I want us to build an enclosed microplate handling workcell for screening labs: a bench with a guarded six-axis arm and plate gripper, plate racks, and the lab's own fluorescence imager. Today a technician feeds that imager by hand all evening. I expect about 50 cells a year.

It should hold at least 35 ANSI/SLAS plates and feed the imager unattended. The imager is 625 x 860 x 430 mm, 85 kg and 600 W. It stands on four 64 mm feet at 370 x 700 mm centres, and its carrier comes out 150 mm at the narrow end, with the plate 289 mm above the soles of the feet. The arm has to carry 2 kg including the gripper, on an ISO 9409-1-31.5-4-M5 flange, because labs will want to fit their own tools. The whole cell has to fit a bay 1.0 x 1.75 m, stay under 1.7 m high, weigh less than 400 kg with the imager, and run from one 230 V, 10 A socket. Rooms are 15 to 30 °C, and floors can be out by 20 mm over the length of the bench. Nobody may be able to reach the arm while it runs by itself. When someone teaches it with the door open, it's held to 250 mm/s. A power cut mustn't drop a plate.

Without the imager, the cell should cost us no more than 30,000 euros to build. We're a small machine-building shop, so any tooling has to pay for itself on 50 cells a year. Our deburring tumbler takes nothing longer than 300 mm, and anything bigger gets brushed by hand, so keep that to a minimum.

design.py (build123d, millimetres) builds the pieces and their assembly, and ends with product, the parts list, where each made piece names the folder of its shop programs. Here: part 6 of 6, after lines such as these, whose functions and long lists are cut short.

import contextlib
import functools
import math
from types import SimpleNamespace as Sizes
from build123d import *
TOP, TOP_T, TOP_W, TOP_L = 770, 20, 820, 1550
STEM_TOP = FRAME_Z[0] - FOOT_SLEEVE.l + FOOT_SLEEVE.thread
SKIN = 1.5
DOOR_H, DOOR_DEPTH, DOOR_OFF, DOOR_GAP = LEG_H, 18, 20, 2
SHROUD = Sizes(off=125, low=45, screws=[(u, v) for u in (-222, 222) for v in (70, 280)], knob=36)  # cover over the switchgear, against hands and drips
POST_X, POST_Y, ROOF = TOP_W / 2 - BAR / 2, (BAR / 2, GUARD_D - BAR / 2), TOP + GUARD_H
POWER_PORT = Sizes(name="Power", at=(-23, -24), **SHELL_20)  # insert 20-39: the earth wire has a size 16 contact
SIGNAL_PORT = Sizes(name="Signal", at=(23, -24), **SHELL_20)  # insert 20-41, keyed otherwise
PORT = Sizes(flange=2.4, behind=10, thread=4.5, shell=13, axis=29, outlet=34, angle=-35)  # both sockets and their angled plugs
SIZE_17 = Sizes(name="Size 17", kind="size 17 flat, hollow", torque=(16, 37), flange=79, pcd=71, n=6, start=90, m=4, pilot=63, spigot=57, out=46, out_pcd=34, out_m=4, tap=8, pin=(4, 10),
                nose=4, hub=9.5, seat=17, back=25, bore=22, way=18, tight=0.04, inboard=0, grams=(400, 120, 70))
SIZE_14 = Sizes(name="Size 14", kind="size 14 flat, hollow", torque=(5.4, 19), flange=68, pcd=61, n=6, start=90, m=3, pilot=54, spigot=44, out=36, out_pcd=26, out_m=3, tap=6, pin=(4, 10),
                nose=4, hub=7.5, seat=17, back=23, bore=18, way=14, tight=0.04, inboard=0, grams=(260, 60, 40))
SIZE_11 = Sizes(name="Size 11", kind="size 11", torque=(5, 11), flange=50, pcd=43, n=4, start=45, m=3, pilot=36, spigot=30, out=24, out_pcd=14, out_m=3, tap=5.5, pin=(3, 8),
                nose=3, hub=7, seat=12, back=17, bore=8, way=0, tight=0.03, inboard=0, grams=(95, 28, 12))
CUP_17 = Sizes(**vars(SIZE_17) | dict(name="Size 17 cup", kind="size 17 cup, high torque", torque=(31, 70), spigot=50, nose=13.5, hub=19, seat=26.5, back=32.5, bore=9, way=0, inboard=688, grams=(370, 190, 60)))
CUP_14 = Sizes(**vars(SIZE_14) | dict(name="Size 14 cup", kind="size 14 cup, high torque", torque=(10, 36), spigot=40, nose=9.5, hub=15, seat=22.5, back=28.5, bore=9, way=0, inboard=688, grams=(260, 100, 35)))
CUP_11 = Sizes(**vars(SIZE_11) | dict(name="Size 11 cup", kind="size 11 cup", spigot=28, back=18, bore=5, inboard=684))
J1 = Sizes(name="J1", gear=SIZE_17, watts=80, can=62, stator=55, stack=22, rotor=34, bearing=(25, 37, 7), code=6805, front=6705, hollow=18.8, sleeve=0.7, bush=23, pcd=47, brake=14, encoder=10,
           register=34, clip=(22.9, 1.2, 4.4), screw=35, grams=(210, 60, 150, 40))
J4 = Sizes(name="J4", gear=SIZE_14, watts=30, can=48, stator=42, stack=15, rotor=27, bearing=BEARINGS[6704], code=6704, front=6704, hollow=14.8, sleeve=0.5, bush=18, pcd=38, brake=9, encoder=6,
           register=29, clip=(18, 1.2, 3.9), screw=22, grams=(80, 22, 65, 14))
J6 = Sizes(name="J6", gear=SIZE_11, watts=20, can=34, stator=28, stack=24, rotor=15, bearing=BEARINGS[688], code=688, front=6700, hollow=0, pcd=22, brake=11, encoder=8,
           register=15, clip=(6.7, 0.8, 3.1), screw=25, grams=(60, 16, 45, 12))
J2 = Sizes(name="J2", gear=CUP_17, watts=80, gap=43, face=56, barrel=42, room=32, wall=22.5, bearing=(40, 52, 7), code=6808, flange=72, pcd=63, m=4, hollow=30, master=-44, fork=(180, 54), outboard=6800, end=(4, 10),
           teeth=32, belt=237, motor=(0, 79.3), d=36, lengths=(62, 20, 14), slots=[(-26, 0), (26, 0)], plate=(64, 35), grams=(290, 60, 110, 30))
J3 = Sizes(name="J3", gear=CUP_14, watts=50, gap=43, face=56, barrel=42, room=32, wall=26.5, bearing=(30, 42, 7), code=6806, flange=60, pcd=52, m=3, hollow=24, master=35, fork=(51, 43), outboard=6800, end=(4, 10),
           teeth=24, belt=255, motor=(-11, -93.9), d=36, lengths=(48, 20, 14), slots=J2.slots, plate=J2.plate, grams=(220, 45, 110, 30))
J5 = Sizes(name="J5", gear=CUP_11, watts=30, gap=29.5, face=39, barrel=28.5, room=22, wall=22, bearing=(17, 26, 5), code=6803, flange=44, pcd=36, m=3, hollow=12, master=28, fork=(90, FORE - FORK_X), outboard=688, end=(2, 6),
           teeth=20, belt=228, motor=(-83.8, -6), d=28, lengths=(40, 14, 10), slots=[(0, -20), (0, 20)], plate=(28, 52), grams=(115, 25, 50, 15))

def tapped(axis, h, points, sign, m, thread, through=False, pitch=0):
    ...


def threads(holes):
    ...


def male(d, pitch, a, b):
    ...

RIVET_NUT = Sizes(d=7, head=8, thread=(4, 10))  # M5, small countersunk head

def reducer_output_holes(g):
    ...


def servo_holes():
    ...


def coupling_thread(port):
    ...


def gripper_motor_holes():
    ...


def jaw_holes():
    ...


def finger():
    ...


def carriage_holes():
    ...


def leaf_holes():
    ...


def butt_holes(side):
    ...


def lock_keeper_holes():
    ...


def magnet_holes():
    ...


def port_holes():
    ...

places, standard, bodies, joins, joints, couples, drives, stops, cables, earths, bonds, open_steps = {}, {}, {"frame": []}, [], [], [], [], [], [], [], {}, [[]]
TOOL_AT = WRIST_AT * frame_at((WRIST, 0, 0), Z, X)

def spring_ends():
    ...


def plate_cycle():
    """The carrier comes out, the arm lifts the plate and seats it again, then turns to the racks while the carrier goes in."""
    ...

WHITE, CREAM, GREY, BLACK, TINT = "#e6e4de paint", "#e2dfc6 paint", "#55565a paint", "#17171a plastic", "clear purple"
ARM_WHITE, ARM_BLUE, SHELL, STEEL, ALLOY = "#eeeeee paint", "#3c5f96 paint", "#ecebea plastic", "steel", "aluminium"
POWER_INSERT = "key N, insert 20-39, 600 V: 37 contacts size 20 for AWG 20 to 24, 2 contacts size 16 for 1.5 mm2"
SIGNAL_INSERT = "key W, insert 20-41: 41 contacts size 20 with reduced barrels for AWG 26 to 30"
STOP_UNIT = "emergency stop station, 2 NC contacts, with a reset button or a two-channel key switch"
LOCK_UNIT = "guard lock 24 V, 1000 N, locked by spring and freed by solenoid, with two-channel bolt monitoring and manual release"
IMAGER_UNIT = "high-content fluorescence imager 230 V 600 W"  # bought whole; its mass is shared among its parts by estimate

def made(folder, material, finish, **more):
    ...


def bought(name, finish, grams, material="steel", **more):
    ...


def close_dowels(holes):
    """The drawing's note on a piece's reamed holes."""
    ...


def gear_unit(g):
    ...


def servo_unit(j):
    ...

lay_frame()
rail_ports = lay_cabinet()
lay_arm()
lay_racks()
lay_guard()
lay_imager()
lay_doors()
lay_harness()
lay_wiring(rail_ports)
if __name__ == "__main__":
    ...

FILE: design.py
    # Supply rails and what hangs on them
    # 230 V 10 A: plug (the isolator), white cord, gland, mains terminal, main switch, 30 mA residual current breaker, five C6 breakers (servo supply, 24 V supply, PC, imager, controller logic), all under a screwed cover.
    # Earth: a wire each to the frame, the floor, the panel and the four doors, the other skins through their screws and masked seats; in the arm from the power socket to a screw of its own in each of the six castings.
    # Controller logic 230 V 0.5 A: breaker 5, never switched, so program, Ethernet and the encoders' 5 V stay on through a stop.
    # Servo supply 230 V 4 A: breaker 1, both contactors in series, the controller's amplifiers. They give 200 V, 2.4 A peak to J1 and J2, 1.6 A to J3, 1 A to J4, J5 and J6.
    # Power cable and socket, 31 of 39 contacts: earth on a size 16 one, and for each axis a lead with three phases and the pair of its 24 V 0.3 A brake (a controller output).
    # Signal cable and socket, 39 of 41 contacts: for each encoder a lead with 5 V, data and screen, and the nine-core user lead. J4, J5 and J6 pass the harness connector, J6 the wrist connector too.
    # 24 V 5 A from the rail supply: safety relay, contactor coils, guard lock, gripper, network switch, barcode reader, both fans.
    # Stop circuit: the three stop buttons (guard door, imager, pendant), door switch, lock monitor, mode key and enabling switch, two channels each, to the safety relay.
    # At once it tells the controller to stop, cuts the gripper's 24 V, and opens the imager's interlock, which cuts the carrier's stepper; 0.5 s later it drops both contactors, and the brakes close.
    # It pulls in again only on the reset button, with both mirror contacts shut. The pendant frees the brakes.
    # Guard lock 24 V 0.3 A: the relay draws the bolt only when the controller reports standstill and the contactors have dropped; the cell runs by itself only with the bolt shot.
    # Teaching: with the key turned, the enabling switch stands in for door switch and lock; the arm is held to 250 mm/s, and the carrier stays cut while the door is open.
    # 24 V 1 A from an output of the safety relay: signal cable, user lead, forearm socket, coiled lead, gripper board (H-bridge), gear motor; its commands and encoder share that lead. Without it the spring keeps the plate.
    # 3.6 V 5.2 Ah from the backup board's two cells, on each encoder lead's third pair: 0.23 mA, 2.6 years without mains. Ethernet joins PC, controller and reader; USB joins PC and imager.
    product = {
        "name": "Enclosed microplate handling workcell",
        "yearly": 50,
        "pieces": {
            "Corner leg": made("corner_leg", "mild steel S235", WHITE),
            "Middle leg": made("middle_leg", "mild steel S235", WHITE),
            "Top rail": made("top_rail", "mild steel S235", WHITE),
            "Bay rail": made("bay_rail", "mild steel S235", WHITE),
            "Cross rail": made("cross_rail", "mild steel S235", WHITE),
            "Foot plate": made("foot_plate", "mild steel S235", WHITE),
            "Foot sleeve": made("foot_sleeve", "mild steel S235", WHITE),
            "Backing plate": made("backing_plate", "mild steel S235", WHITE),
            "Floor sheet": made("floor_sheet", "steel DC01", WHITE),
            "Back panel": made("back_panel", "steel DC01", WHITE),
            "Apron": made("apron", "steel DC01", WHITE),
            "Duct collar": made("duct_collar", "steel DC01", WHITE),
            "Duct hood": made("duct_hood", "steel DC01", WHITE),
            "Power panel": made("power_panel", "galvanised steel DX51D", "zinc steel"),
            "Power cover": made("power_cover", "galvanised steel DX51D", "zinc steel"),
            "Front door": made("front_door", "steel DC01", WHITE),
            "Rear door": made("rear_door", "steel DC01", WHITE),
            "Side door": made("side_door", "steel DC01", WHITE),
            "Front pane": made("front_pane", "PC", TINT),
            "Side pane": made("side_pane", "PC", TINT),
            "Window frame": made("window_frame", "PC", "clear"),
            "Window cover": made("window_cover", "PC", "clear"),
            "Rear pane": made("rear_pane", "PC", TINT),
            "Roof": made("roof", "PC", TINT),
            "Guard door": made("guard_door", "PC", "clear"),
            "Door bar": made("door_bar", "PC", "clear"),
            "Hatch shutter": made("hatch_shutter", "PC", "#8c2b2b plastic"),
            "Hatch collar": made("hatch_collar", "PA12", BLACK),
            "Mullion": made("mullion", "aluminium 5052-H32", CREAM),
            "Hatch header": made("hatch_header", "aluminium 5052-H32", ALLOY),
            "Hatch plate": made("hatch_plate", "aluminium 5052-H32", ALLOY),
            "Front gusset": made("front_gusset", "aluminium 5052-H32", GREY),
            "Rear gusset": made("rear_gusset", "aluminium 5052-H32", GREY),
            "Door bracket": made("door_bracket", "aluminium 5052-H32", "#333336 paint"),
            "Imager clamp": made("imager_clamp", "aluminium 5052-H32", ALLOY),
            "Worktop": made("worktop", "phenolic laminate", "#1d1d20 plastic"),
            "Riser block": made("riser_block", "aluminium 6061-T6", ALLOY),
            "Front left post": made("front_left_post", "aluminium 6063-T6", GREY),
            "Front right post": made("front_right_post", "aluminium 6063-T6", CREAM),
            "Rear left post": made("rear_left_post", "aluminium 6063-T6", GREY),
            "Rear right post": made("rear_right_post", "aluminium 6063-T6", CREAM),
            "Long rail": made("long_rail", "aluminium 6063-T6", CREAM),
            "Side rail": made("side_rail", "aluminium 6063-T6", CREAM),
            "Rack shelf": made("rack_shelf", "aluminium 6063-T6", ALLOY),
            "Rack rail": made("rack_rail", "aluminium 6061-T6", ALLOY),
            "Rack base": made("rack_base", "aluminium 6061-T6", ALLOY),
            "Rack tie": made("rack_tie", "aluminium 6061-T6", ALLOY),
            "Base": made("base", "aluminium A356", ARM_BLUE),
            "Shoulder": made("shoulder", "aluminium A356", ARM_WHITE),
            "Upper arm": made("upper_arm", "aluminium A356", ARM_WHITE),
            "Elbow": made("elbow", "aluminium A356", ARM_WHITE),
            "Forearm": made("forearm", "aluminium A356", ARM_WHITE),
            "Wrist": made("wrist", "aluminium A356", ARM_WHITE),
            "Upper arm cover": made("upper_arm_cover", "PA12", ARM_WHITE),
            "Forearm cover": made("forearm_cover", "PA12", ARM_WHITE),
            "Wrist lid": made("wrist_lid", "aluminium 5052-H32", ARM_WHITE),
            "Connector plate": made("connector_plate", "aluminium 5052-H32", ALLOY),
            "Motor plate": made("motor_plate", "aluminium 5052-H32", ALLOY),
            "Wrist motor plate": made("wrist_motor_plate", "aluminium 5052-H32", ALLOY),
            "Backup board": made("backup_board", "FR4", "green plastic"),
            "Gripper board": made("gripper_board", "FR4", "green plastic"),
            "Turntable": made("turntable", "aluminium 6061-T6", ALLOY),
            "Tool flange": made("tool_flange", "stainless steel 303", "stainless steel 304"),
            "Motor pulley": made("motor_pulley", "aluminium 6061-T6", ALLOY),
            "Pulley flange": made("pulley_flange", "aluminium 5052-H32", ALLOY),
            "Size 17 reducer case": bought(gear_unit(SIZE_17), STEEL, SIZE_17.grams[0]),
            "Size 17 reducer shield": bought(gear_unit(SIZE_17), STEEL, 8),
            "Size 17 reducer output": bought(gear_unit(SIZE_17), STEEL, SIZE_17.grams[1], threads=threads(reducer_output_holes(SIZE_17))),
            "Size 17 wave generator": bought(gear_unit(SIZE_17), STEEL, SIZE_17.grams[2]),
            "Size 14 reducer case": bought(gear_unit(SIZE_14), STEEL, SIZE_14.grams[0]),
            "Size 14 reducer shield": bought(gear_unit(SIZE_14), STEEL, 5),
            "Size 14 reducer output": bought(gear_unit(SIZE_14), STEEL, SIZE_14.grams[1], threads=threads(reducer_output_holes(SIZE_14))),
            "Size 14 wave generator": bought(gear_unit(SIZE_14), STEEL, SIZE_14.grams[2]),
            "Size 11 reducer case": bought(gear_unit(SIZE_11), STEEL, SIZE_11.grams[0]),
            "Size 11 reducer shield": bought(gear_unit(SIZE_11), STEEL, 3),
            "Size 11 reducer output": bought(gear_unit(SIZE_11), STEEL, SIZE_11.grams[1], threads=threads(reducer_output_holes(SIZE_11))),
            "Size 11 wave generator": bought(gear_unit(SIZE_11), STEEL, SIZE_11.grams[2]),
            "Size 17 cup reducer case": bought(gear_unit(CUP_17), STEEL, CUP_17.grams[0]),
            "Size 17 cup reducer seal": bought(gear_unit(CUP_17), "black rubber", 1, "rubber NBR"),
            "Size 17 cup reducer output": bought(gear_unit(CUP_17), STEEL, CUP_17.grams[1], threads=threads(reducer_output_holes(CUP_17))),
            "Size 17 cup wave generator": bought(gear_unit(CUP_17), STEEL, CUP_17.grams[2]),
            "Size 14 cup reducer case": bought(gear_unit(CUP_14), STEEL, CUP_14.grams[0]),
            "Size 14 cup reducer seal": bought(gear_unit(CUP_14), "black rubber", 1, "rubber NBR"),
            "Size 14 cup reducer output": bought(gear_unit(CUP_14), STEEL, CUP_14.grams[1], threads=threads(reducer_output_holes(CUP_14))),
            "Size 14 cup wave generator": bought(gear_unit(CUP_14), STEEL, CUP_14.grams[2]),
            "Size 11 cup reducer case": bought(gear_unit(CUP_11), STEEL, CUP_11.grams[0]),
            "Size 11 cup reducer seal": bought(gear_unit(CUP_11), "black rubber", 1, "rubber NBR"),
            "Size 11 cup reducer output": bought(gear_unit(CUP_11), STEEL, CUP_11.grams[1], threads=threads(reducer_output_holes(CUP_11))),
            "Size 11 cup wave generator": bought(gear_unit(CUP_11), STEEL, CUP_11.grams[2]),
            "J1 motor can": made("j1_motor_can", "aluminium 6061-T6", ALLOY),
            "J1 end shield": made("j1_end_shield", "aluminium 6061-T6", ALLOY),
            "J1 rotor shaft": made("j1_rotor_shaft", "steel C45", "blackened steel"),
            "J1 bearing retainer": made("j1_bearing_retainer", "stainless steel 304", "stainless steel 304"),
            "Circlip 24": bought("circlip DIN 471 24 x 1.2", "blackened steel", 1.8, "spring steel"),
            "J1 cable sleeve": made("j1_cable_sleeve", "stainless steel 304", "stainless steel 304"),
            "J1 sleeve holder": made("j1_sleeve_holder", "aluminium 6061-T6", ALLOY),
            "J1 sleeve bush": made("j1_sleeve_bush", "acetal (POM)", SHELL),
            "J1 stator": bought("frameless servo motor 200 V 80 W, wound stator and magnet rotor", "copper", J1.grams[0]),
            "J1 rotor": bought("frameless servo motor 200 V 80 W, wound stator and magnet rotor", STEEL, J1.grams[1]),
            "J1 brake": bought("spring-applied holding brake 24 V 0.5 Nm", "blackened steel", J1.grams[2]),
            "J1 brake disc": bought("spring-applied holding brake 24 V 0.5 Nm", STEEL, 20),
            "J1 encoder": bought("hollow shaft multiturn absolute encoder 17 bit 5 V, size 60", BLACK, J1.grams[3]),
            "J1 encoder disc": bought("hollow shaft multiturn absolute encoder 17 bit 5 V, size 60", STEEL, 20),
            "Bearing 6805 outer ring": {"bought": "BEARING 6805"},
            "Bearing 6805 inner ring": {"bought": "BEARING 6805"},
            "J4 motor can": made("j4_motor_can", "aluminium 6061-T6", ALLOY),
            "J4 end shield": made("j4_end_shield", "aluminium 6061-T6", ALLOY),
            "J4 rotor shaft": made("j4_rotor_shaft", "steel C45", "blackened steel"),
            "J4 bearing retainer": made("j4_bearing_retainer", "stainless steel 304", "stainless steel 304"),
            "Circlip 19": bought("circlip DIN 471 19 x 1.2", "blackened steel", 1.2, "spring steel"),
            "J4 cable sleeve": made("j4_cable_sleeve", "stainless steel 304", "stainless steel 304"),
            "J4 sleeve holder": made("j4_sleeve_holder", "aluminium 6061-T6", ALLOY),
            "J4 sleeve bush": made("j4_sleeve_bush", "acetal (POM)", SHELL),
            "J4 stator": bought("frameless servo motor 200 V 30 W, wound stator and magnet rotor", "copper", J4.grams[0]),
            "J4 rotor": bought("frameless servo motor 200 V 30 W, wound stator and magnet rotor", STEEL, J4.grams[1]),
            "J4 brake": bought("spring-applied holding brake 24 V 0.3 Nm", "blackened steel", J4.grams[2]),
            "J4 brake disc": bought("spring-applied holding brake 24 V 0.3 Nm", STEEL, 10),
            "J4 encoder": bought("hollow shaft multiturn absolute encoder 17 bit 5 V, size 46", BLACK, J4.grams[3]),
            "J4 encoder disc": bought("hollow shaft multiturn absolute encoder 17 bit 5 V, size 46", STEEL, 10),
            "Bearing 6705 outer ring": bought("ball bearing 6705-2Z", STEEL, 4.3),
            "Bearing 6705 inner ring": bought("ball bearing 6705-2Z", STEEL, 2.8),
            "Bearing 6704 outer ring": bought("ball bearing 6704-2Z", STEEL, 3.6),
            "Bearing 6704 inner ring": bought("ball bearing 6704-2Z", STEEL, 2.3),
            "Bearing 6700 outer ring": bought("ball bearing 6700-2Z", STEEL, 1.2),
            "Bearing 6700 inner ring": bought("ball bearing 6700-2Z", STEEL, 0.7),
            "J6 motor can": made("j6_motor_can", "aluminium 6061-T6", ALLOY),
            "J6 end shield": made("j6_end_shield", "aluminium 6061-T6", ALLOY),
            "J6 rotor shaft": made("j6_rotor_shaft", "steel C45", "blackened steel"),
            "J6 bearing retainer": made("j6_bearing_retainer", "stainless steel 304", "stainless steel 304"),
            "Circlip 7": bought("circlip DIN 471 7 x 0.8", "blackened steel", 0.12, "spring steel"),
            "J6 stator": bought("frameless servo motor 200 V 20 W, wound stator and magnet rotor", "copper", J6.grams[0]),
            "J6 rotor": bought("frameless servo motor 200 V 20 W, wound stator and magnet rotor", STEEL, J6.grams[1]),
            "J6 brake": bought("spring-applied holding brake 24 V 0.15 Nm", "blackened steel", J6.grams[2]),
            "J6 brake disc": bought("spring-applied holding brake 24 V 0.15 Nm", STEEL, 4),
            "J6 encoder": bought("hollow shaft multiturn absolute encoder 17 bit 5 V, size 32", BLACK, J6.grams[3]),
            "J6 encoder disc": bought("hollow shaft multiturn absolute encoder 17 bit 5 V, size 32", STEEL, 4),
            "Bearing 688 outer ring": {"bought": "BEARING 688"},
            "Bearing 688 inner ring": {"bought": "BEARING 688"},
            "J2 trunnion": made("j2_trunnion", "aluminium 6061-T6", ALLOY),
            "J2 input pulley": made("j2_input_pulley", "steel C45", "blackened steel"),
            "J2 input cover": made("j2_input_cover", "aluminium 6061-T6", ALLOY),
            "J2 motor": bought(servo_unit(J2), "#202022 paint", J2.grams[0], threads=threads(servo_holes())),
            "J2 motor rotor": bought(servo_unit(J2), STEEL, J2.grams[1]),
            "J2 brake": bought(servo_unit(J2), "blackened steel", J2.grams[2]),
            "J2 encoder": bought(servo_unit(J2), "#8c2b2b plastic", J2.grams[3]),
            "J2 belt": bought("timing belt HTD 237-3M-6", "black rubber", 4, "rubber CR"),
            "Bearing 6808 outer ring": bought("ball bearing 6808-2Z", STEEL, 20),
            "Bearing 6808 inner ring": bought("ball bearing 6808-2Z", STEEL, 14),
            "J3 trunnion": made("j3_trunnion", "aluminium 6061-T6", ALLOY),
            "J3 input pulley": made("j3_input_pulley", "steel C45", "blackened steel"),
            "J3 input cover": made("j3_input_cover", "aluminium 6061-T6", ALLOY),
            "J3 motor": bought(servo_unit(J3), "#202022 paint", J3.grams[0], threads=threads(servo_holes())),
            "J3 motor rotor": bought(servo_unit(J3), STEEL, J3.grams[1]),
            "J3 brake": bought(servo_unit(J3), "blackened steel", J3.grams[2]),
            "J3 encoder": bought(servo_unit(J3), "#8c2b2b plastic", J3.grams[3]),
            "J3 belt": bought("timing belt HTD 255-3M-6", "black rubber", 4, "rubber CR"),
            "Bearing 6806 outer ring": bought("ball bearing 6806-2Z", STEEL, 15),
            "Bearing 6806 inner ring": bought("ball bearing 6806-2Z", STEEL, 10),
            "J5 trunnion": made("j5_trunnion", "aluminium 6061-T6", ALLOY),
            "J5 input pulley": made("j5_input_pulley", "steel C45", "blackened steel"),
            "J5 input cover": made("j5_input_cover", "aluminium 6061-T6", ALLOY),
            "J5 motor": bought(servo_unit(J5), "#202022 paint", J5.grams[0], threads=threads(servo_holes())),
            "J5 motor rotor": bought(servo_unit(J5), STEEL, J5.grams[1]),
            "J5 brake": bought(servo_unit(J5), "blackened steel", J5.grams[2]),
            "J5 encoder": bought(servo_unit(J5), "#8c2b2b plastic", J5.grams[3]),
            "J5 belt": bought("timing belt HTD 228-3M-6", "black rubber", 4, "rubber CR"),
            "Bearing 6803 outer ring": {"bought": "BEARING 6803"},
            "Bearing 6803 inner ring": {"bought": "BEARING 6803"},
            "Bearing 6800 outer ring": {"bought": "BEARING 6800"},
            "Bearing 6800 inner ring": {"bought": "BEARING 6800"},
            "Bearing 684 outer ring": {"bought": "BEARING 684"},
            "Bearing 684 inner ring": {"bought": "BEARING 684"},
            "Stop buffer": bought("polyurethane stop buffer 16 x 24 on a steel sleeve, for M6", BLACK, 6, "TPU"),
            "Blanking plug": bought("rubber blanking plug 34", SHELL, 2, "rubber NBR"),
            "Harness clip": bought("cushioned P-clip 15 for M4", "zinc steel", 4),
            "Harness connector": bought("latching connector pair, earth pole for 1.5 mm2, 15 power poles 250 V 5 A and 32 signal poles for AWG 26 to 30", SHELL, 22, "PA6 V0"),
            "Wrist connector": bought("latching connector pair, 5 power poles 250 V 3 A and 7 signal poles for AWG 26 to 30", SHELL, 5, "PA6 V0"),
            "Air port plug": bought("blanking plug M5 for an air port", "#303034 paint", 4, "brass", threads=male(5, 0.8, 0, -4)),
            "User socket": bought("panel socket M12, 9 poles", "chrome", 14, "brass", threads=male(12, 1, 0, -6) + male(12, 1, 7, 13)),
            "User plug": bought("cable plug M12, 9 poles", "chrome", 28, "brass", threads=threads(tapped("Z", 7, [(0, 0)], 1, 12, 6, True, 1))),
            "Power socket": bought("flange socket M32, " + POWER_INSERT, "chrome", 38, "aluminium", threads=male(POWER_PORT.shell, 1, PORT.thread, PORT.shell)),
            "Power plug": bought("angled cable plug M32, " + POWER_INSERT, "#303034 paint", 85, "aluminium", threads=threads(coupling_thread(POWER_PORT))),
            "Signal socket": bought("flange socket M32, " + SIGNAL_INSERT, "chrome", 38, "aluminium", threads=male(SIGNAL_PORT.shell, 1, PORT.thread, PORT.shell)),
            "Signal plug": bought("angled cable plug M32, " + SIGNAL_INSERT, "#303034 paint", 85, "aluminium", threads=threads(coupling_thread(SIGNAL_PORT))),
            "Gripper adapter": made("gripper_adapter", "aluminium 6061-T6", "#19191c paint"),
            "Gripper housing": made("gripper_housing", "aluminium 6061-T6", "#19191c paint"),
            "Gripper lid": made("gripper_lid", "aluminium 5052-H32", "#19191c paint"),
            "Pinion": made("pinion", "steel C45", "blackened steel"),
            "Jaw rack": made("jaw_rack", "stainless steel 303", "stainless steel 304"),
            "Finger": made("finger", "aluminium 7075-T6", ALLOY),
            "Finger pad": made("finger_pad", "rubber NBR", "grey rubber"),
            "Grip spring": made("grip_spring", "spring steel", STEEL),
            "Gripper motor": bought("DC gear motor 22 mm 24 V 6 W, planetary 29:1, with encoder", "#202022 paint", 85, threads=threads(gripper_motor_holes())),
            "Gripper motor shaft": bought("DC gear motor 22 mm 24 V 6 W, planetary 29:1, with encoder", STEEL, 4),
            "Slide rail": bought("ball slide MGN7C, rail 55", STEEL, 12),
            "Slide carriage": bought("ball slide MGN7C, rail 55", STEEL, 10, threads=threads(carriage_holes())),
            "Spring post": bought("spring anchor post M3", STEEL, 1, threads=male(3, 0.5, 0, -5)),
            "Gripper socket": bought("angled panel connector M8, 8 poles", "chrome", 14, "brass", threads=male(8, 1, 0, -6)),
            "Foot pad": bought("levelling foot M16, pad 80", BLACK, 90, "PA6-GF30"),
            "Foot stem": bought("levelling foot M16, pad 80", "zinc steel", 160, threads=male(16, 2, 34, STEM_TOP)),
            "Foot lock nut": {"bought": "ISO4035 M16"},
            "Gland nut": {"bought": "ISO4035 M16x1.5"},
            "Nut M4": {"bought": "ISO4032 M4"},
            "Cable gland": {"bought": "GLAND M16"},
            "Clinch stud": {"bought": "STUD M4x35", "finish": WHITE},
            "Earth stud": {"bought": "STUD M4x10", "finish": WHITE},
            "Clinch nut": {"bought": "CLINCH M4"},
            "Rivet nut": bought("blind rivet nut M5, knurled, small countersunk head", "zinc steel", 1.3, threads=threads(tapped("Z", -RIVET_NUT.thread[0], [(0, 0)], -1, 5, RIVET_NUT.thread[1] - RIVET_NUT.thread[0], True))),
            "Standoff": {"bought": "STANDOFF M3x8"},
            "Set screw M3x4": {"bought": "ISO4026 M3x4"},
            "Set screw M2x3": {"bought": "ISO4026 M2x3"},
            "Washer M2": {"bought": "ISO7089 M2"},
            "Washer M4": {"bought": "ISO7089 M4"},
            "Washer M6": {"bought": "ISO7089 M6"},
            "Lock washer": bought("serrated lock washer DIN 6798 A4", "zinc steel", 0.2),
            "Earth lug": bought("earth ring terminal M4, tinned copper", "zinc steel", 1, "copper"),
            "Lock washer M3": bought("serrated lock washer DIN 6798 A3", "zinc steel", 0.06),
            "Earth lug M3": bought("earth ring terminal M3, tinned copper", "zinc steel", 0.6, "copper"),
            "Cable grommet": bought("cable grommet 12", "black rubber", 0.5, "rubber NBR"),
            "Dowel 5x16": {"bought": "ISO2338 5x16"},
            "Dowel 6x16": {"bought": "ISO2338 6x16"},
            "Dowel 2x8": {"bought": "ISO2338 2x8"},
            "Dowel 3x8": {"bought": "ISO2338 3x8"},
            "Dowel 4x10": {"bought": "ISO2338 4x10"},
            "Dowel 8x26": {"bought": "ISO2338 8x26"},
            "Dowel 10x26": {"bought": "ISO2338 10x26"},
            "Hinge block": bought("cabinet corner hinge 50, zinc die casting", "#17171a paint", 45, "zinc"),
            "Hinge leaf": bought("cabinet corner hinge 50, zinc die casting", "#17171a paint", 35, "zinc", threads=threads(leaf_holes())),
            "Latch housing": bought("quarter-turn cam latch M16 with friction ring", "zinc steel", 20, "zinc", threads=male(16, 1, -4, SKIN)),
            "Latch knob": bought("quarter-turn cam latch M16 with friction ring", BLACK, 25, "zinc"),
            "Latch ring": bought("ring nut M16x1", "#d8d8d4 paint", 6, "zinc", threads=threads(tapped("Z", 0, [(0, 0)], -1, 16, 3, True, 1))),
            "Latch keeper": bought("keeper stud M5", "zinc steel", 8, threads=male(5, 0.8, DOOR_OFF, DOOR_OFF + 10)),
            "Fan guard": bought("wire fan guard 120", "chrome", 40),
            "Fan": bought("axial fan 120 x 25, 24 V 3 W", "#6a6a6e plastic", 170, "PBT-GF30"),
            "DIN rail": bought("DIN rail 35 x 7.5, 450 long", "zinc steel", 150),
            "Mains terminal": bought("terminal group for live, neutral and earth, 230 V 24 A, for DIN rail with spring clip", "#b9bcc0 plastic", 45, "PA6 V0"),
            "Main switch": bought("main switch 2-pole 230 V 25 A with extension shaft and lockable knob, for DIN rail with spring clip", "#b9bcc0 plastic", 250, "PA6 V0"),
            "Residual current breaker": bought("residual current breaker 2-pole 230 V 25 A 30 mA type F, for DIN rail with spring clip", "#b9bcc0 plastic", 220, "PA6 V0"),
            "Circuit breaker": bought("circuit breaker 230 V C6, for DIN rail with spring clip", "#b9bcc0 plastic", 120, "PA6 V0"),
            "Contactor": bought("contactor 9 A, coil 24 V, mirror contacts, for DIN rail with spring clip", "#b9bcc0 plastic", 320, "PA6 V0"),
            "Safety relay": bought("configurable safety relay 24 V, 20 inputs and 8 outputs of 2 A, instant or delayed, with monitored reset, for DIN rail with spring clip", "#b9bcc0 plastic", 300, "PA6 V0"),
            "Power supply": bought("power supply 230 V to 24 V 5 A, for DIN rail with spring clip", "#b9bcc0 plastic", 600, "PA6 V0"),
            "Network switch": bought("Ethernet switch 5 ports 24 V, for DIN rail with spring clip", "#b9bcc0 plastic", 200, "PA6 V0"),
            "Terminal block": bought("terminal group 24 V and earth, for DIN rail with spring clip", "#b9bcc0 plastic", 150, "PA6 V0"),
            "Robot controller": bought("six-axis robot controller 230 V 1 kVA with separate logic and servo supplies, servo amplifiers, brake outputs and safe speed and standstill monitoring", "#c9c9c4 paint", 18000),
            "Scheduling PC": bought("industrial PC 230 V 250 W", "#202022 paint", 11000),
            "Teach pendant": bought("teach pendant 24 V with three-position enabling switch and stop button, two channels each, and brake release", "#2a2a2d plastic", 1000, "PC"),
            "Cover spacer": bought("hexagon spacer M4 x 125, male and female", "zinc steel", 52, threads=male(4, 0.7, 0, -6) + threads(tapped("Z", SHROUD.off, [(0, 0)], -1, 4, 10, True))),
            "Cable entry": bought("split cable entry IP65 with gasket and strain relief, for two cables 12", BLACK, 45, "PA6-GF30"),
            "Side entry": bought("low split cable seal with side outlet, IP65, with gasket and strain relief, for cables 7, 5 and 4", BLACK, 35, "PA6-GF30"),
            "Deck grommet": bought("sealing grommet 12 for cable 4", "black rubber", 2, "rubber NBR"),
            "Mains plug": bought("earthed mains plug 230 V 16 A", SHELL, 50, "PVC"),
            "Stop box": bought(STOP_UNIT, "#2a2a2d plastic", 140, "PC"),
            "Stop button": bought(STOP_UNIT, "#b3261e plastic", 20, "PC"),
            "Reset button": bought(STOP_UNIT, "#2350b4 plastic", 8, "PC"),
            "Mode key": bought(STOP_UNIT, "chrome", 14, "zinc"),
            "Barcode reader": bought("barcode reader on stand, Ethernet, 24 V", BLACK, 260, "ABS"),
            "Butt hinge fixed leaf": bought("butt hinge 52 wide, leaves 106 and 52 long", BLACK, 25, "PA6-GF30"),
            "Butt hinge door leaf": bought("butt hinge 52 wide, leaves 106 and 52 long", BLACK, 25, "PA6-GF30", threads=threads(butt_holes(1))),
            "Door knob": bought("knob 24 with M5 insert", BLACK, 10, "PA6", threads=threads(tapped("Z", 0, [(0, 0)], 1, 5, 8, True))),
            "Door bumper": bought("self-adhesive rubber bumper 32 x 12 x 3", "black rubber", 1.5, "rubber NBR"),
            "Guard lock": bought(LOCK_UNIT, "#2a2a2d plastic", 190, "PA6-GF30"),
            "Lock bolt": bought(LOCK_UNIT, STEEL, 16),
            "Lock keeper": bought("coded keeper of the guard lock, tapped M4", "zinc steel", 50, "zinc", threads=threads(lock_keeper_holes())),
            "Door switch": bought("coded magnetic safety switch with 30 N holding magnet, 2 channels, 24 V", "#c9c9cc plastic", 45, "PA6-GF30"),
            "Switch magnet": bought("coded actuator of the door switch, with M4 inserts", "#c9c9cc plastic", 20, "PA6-GF30", threads=threads(magnet_holes())),
            "Clamp buffer": bought("rubber buffer 22 x 24 with M6 stud", "black rubber", 18, threads=male(6, 1, 0, -4.5)),
            "Imager plinth": bought(IMAGER_UNIT, "#2b303a paint", 22000, "aluminium"),
            "Imager body": bought(IMAGER_UNIT, SHELL, 7000, "ABS"),
            "Imager optics": bought(IMAGER_UNIT, "#202022 paint", 43000, "aluminium"),

            "Imager port": bought(IMAGER_UNIT, "#1b1b1d paint", 5000, "aluminium", threads=threads(port_holes())),
            "Imager hood": bought(IMAGER_UNIT, SHELL, 1500, "ABS"),
            "Imager lid": bought(IMAGER_UNIT, SHELL, 3000, "ABS"),
            "Imager band": bought(IMAGER_UNIT, SHELL, 1500, "ABS"),
            "Imager band cap": bought(IMAGER_UNIT, "#a9c4e6 plastic", 500, "ABS"),
            "Imager panel": bought(IMAGER_UNIT, ALLOY, 300, "aluminium"),
            "Imager button": bought(IMAGER_UNIT, "#2350b4 plastic", 20, "ABS"),
            "Carrier slide": bought("plate carrier of the imager, stepper motor slide 24 V, stroke 150, fed through its interlock input", "#1b1b1d paint", 700, "aluminium"),
            "Imager carrier": bought("plate carrier of the imager, stepper motor slide 24 V, stroke 150, fed through its interlock input", "#3a3a3e paint", 500, "aluminium"),
            "Imager power inlet": bought(IMAGER_UNIT, BLACK, 20, "PA6"),
            "Imager mains plug": bought("angled appliance connector IEC 60320 C13, 230 V 10 A", BLACK, 30, "PVC"),
            "Interlock plug": bought("D-sub plug, 9 poles, with angled hood", "#b9bcc0 plastic", 18, "ABS"),
            "USB plug": bought("angled USB plug, type B", BLACK, 8, "PVC"),
            "Imager port cap": bought(IMAGER_UNIT, BLACK, 20, "PA6"),
            "Light guide port": bought(IMAGER_UNIT, BLACK, 60, "aluminium"),
            "Light guide ferrule": bought("liquid light guide 3 mm, end ferrule", "chrome", 30),
            "Microplate": bought("microplate 96 wells ANSI/SLAS", BLACK, 65, "PS", prop=True),
            **standard,
        },
        "bodies": bodies,
        "joins": joins,
        "joints": joints,
        "stops": stops,
        "couples": couples,
        "drives": drives,
        "springs": [{"copy": "Grip spring-1", "from": ["right jaw", spring_ends()[0]], "to": ["left jaw", spring_ends()[1]]}],
        "tools": [{"on": "Tool flange-1", "at": TOOL_AT.position, "payload_kg": 2}],
        "cables": cables,
        "order": open_steps[0],
        "beside": ["Mains plug-1"],
        "tolerances": {"Jaw rack": close_dowels(jaw_holes()), "Finger": close_dowels(finger().drilled)},
        "show": plate_cycle(),
        "spec": {"grams": 320000, "volts": 230, "watts": 1800, "size": [None, TOP_L, ROOF + 8]},
    }
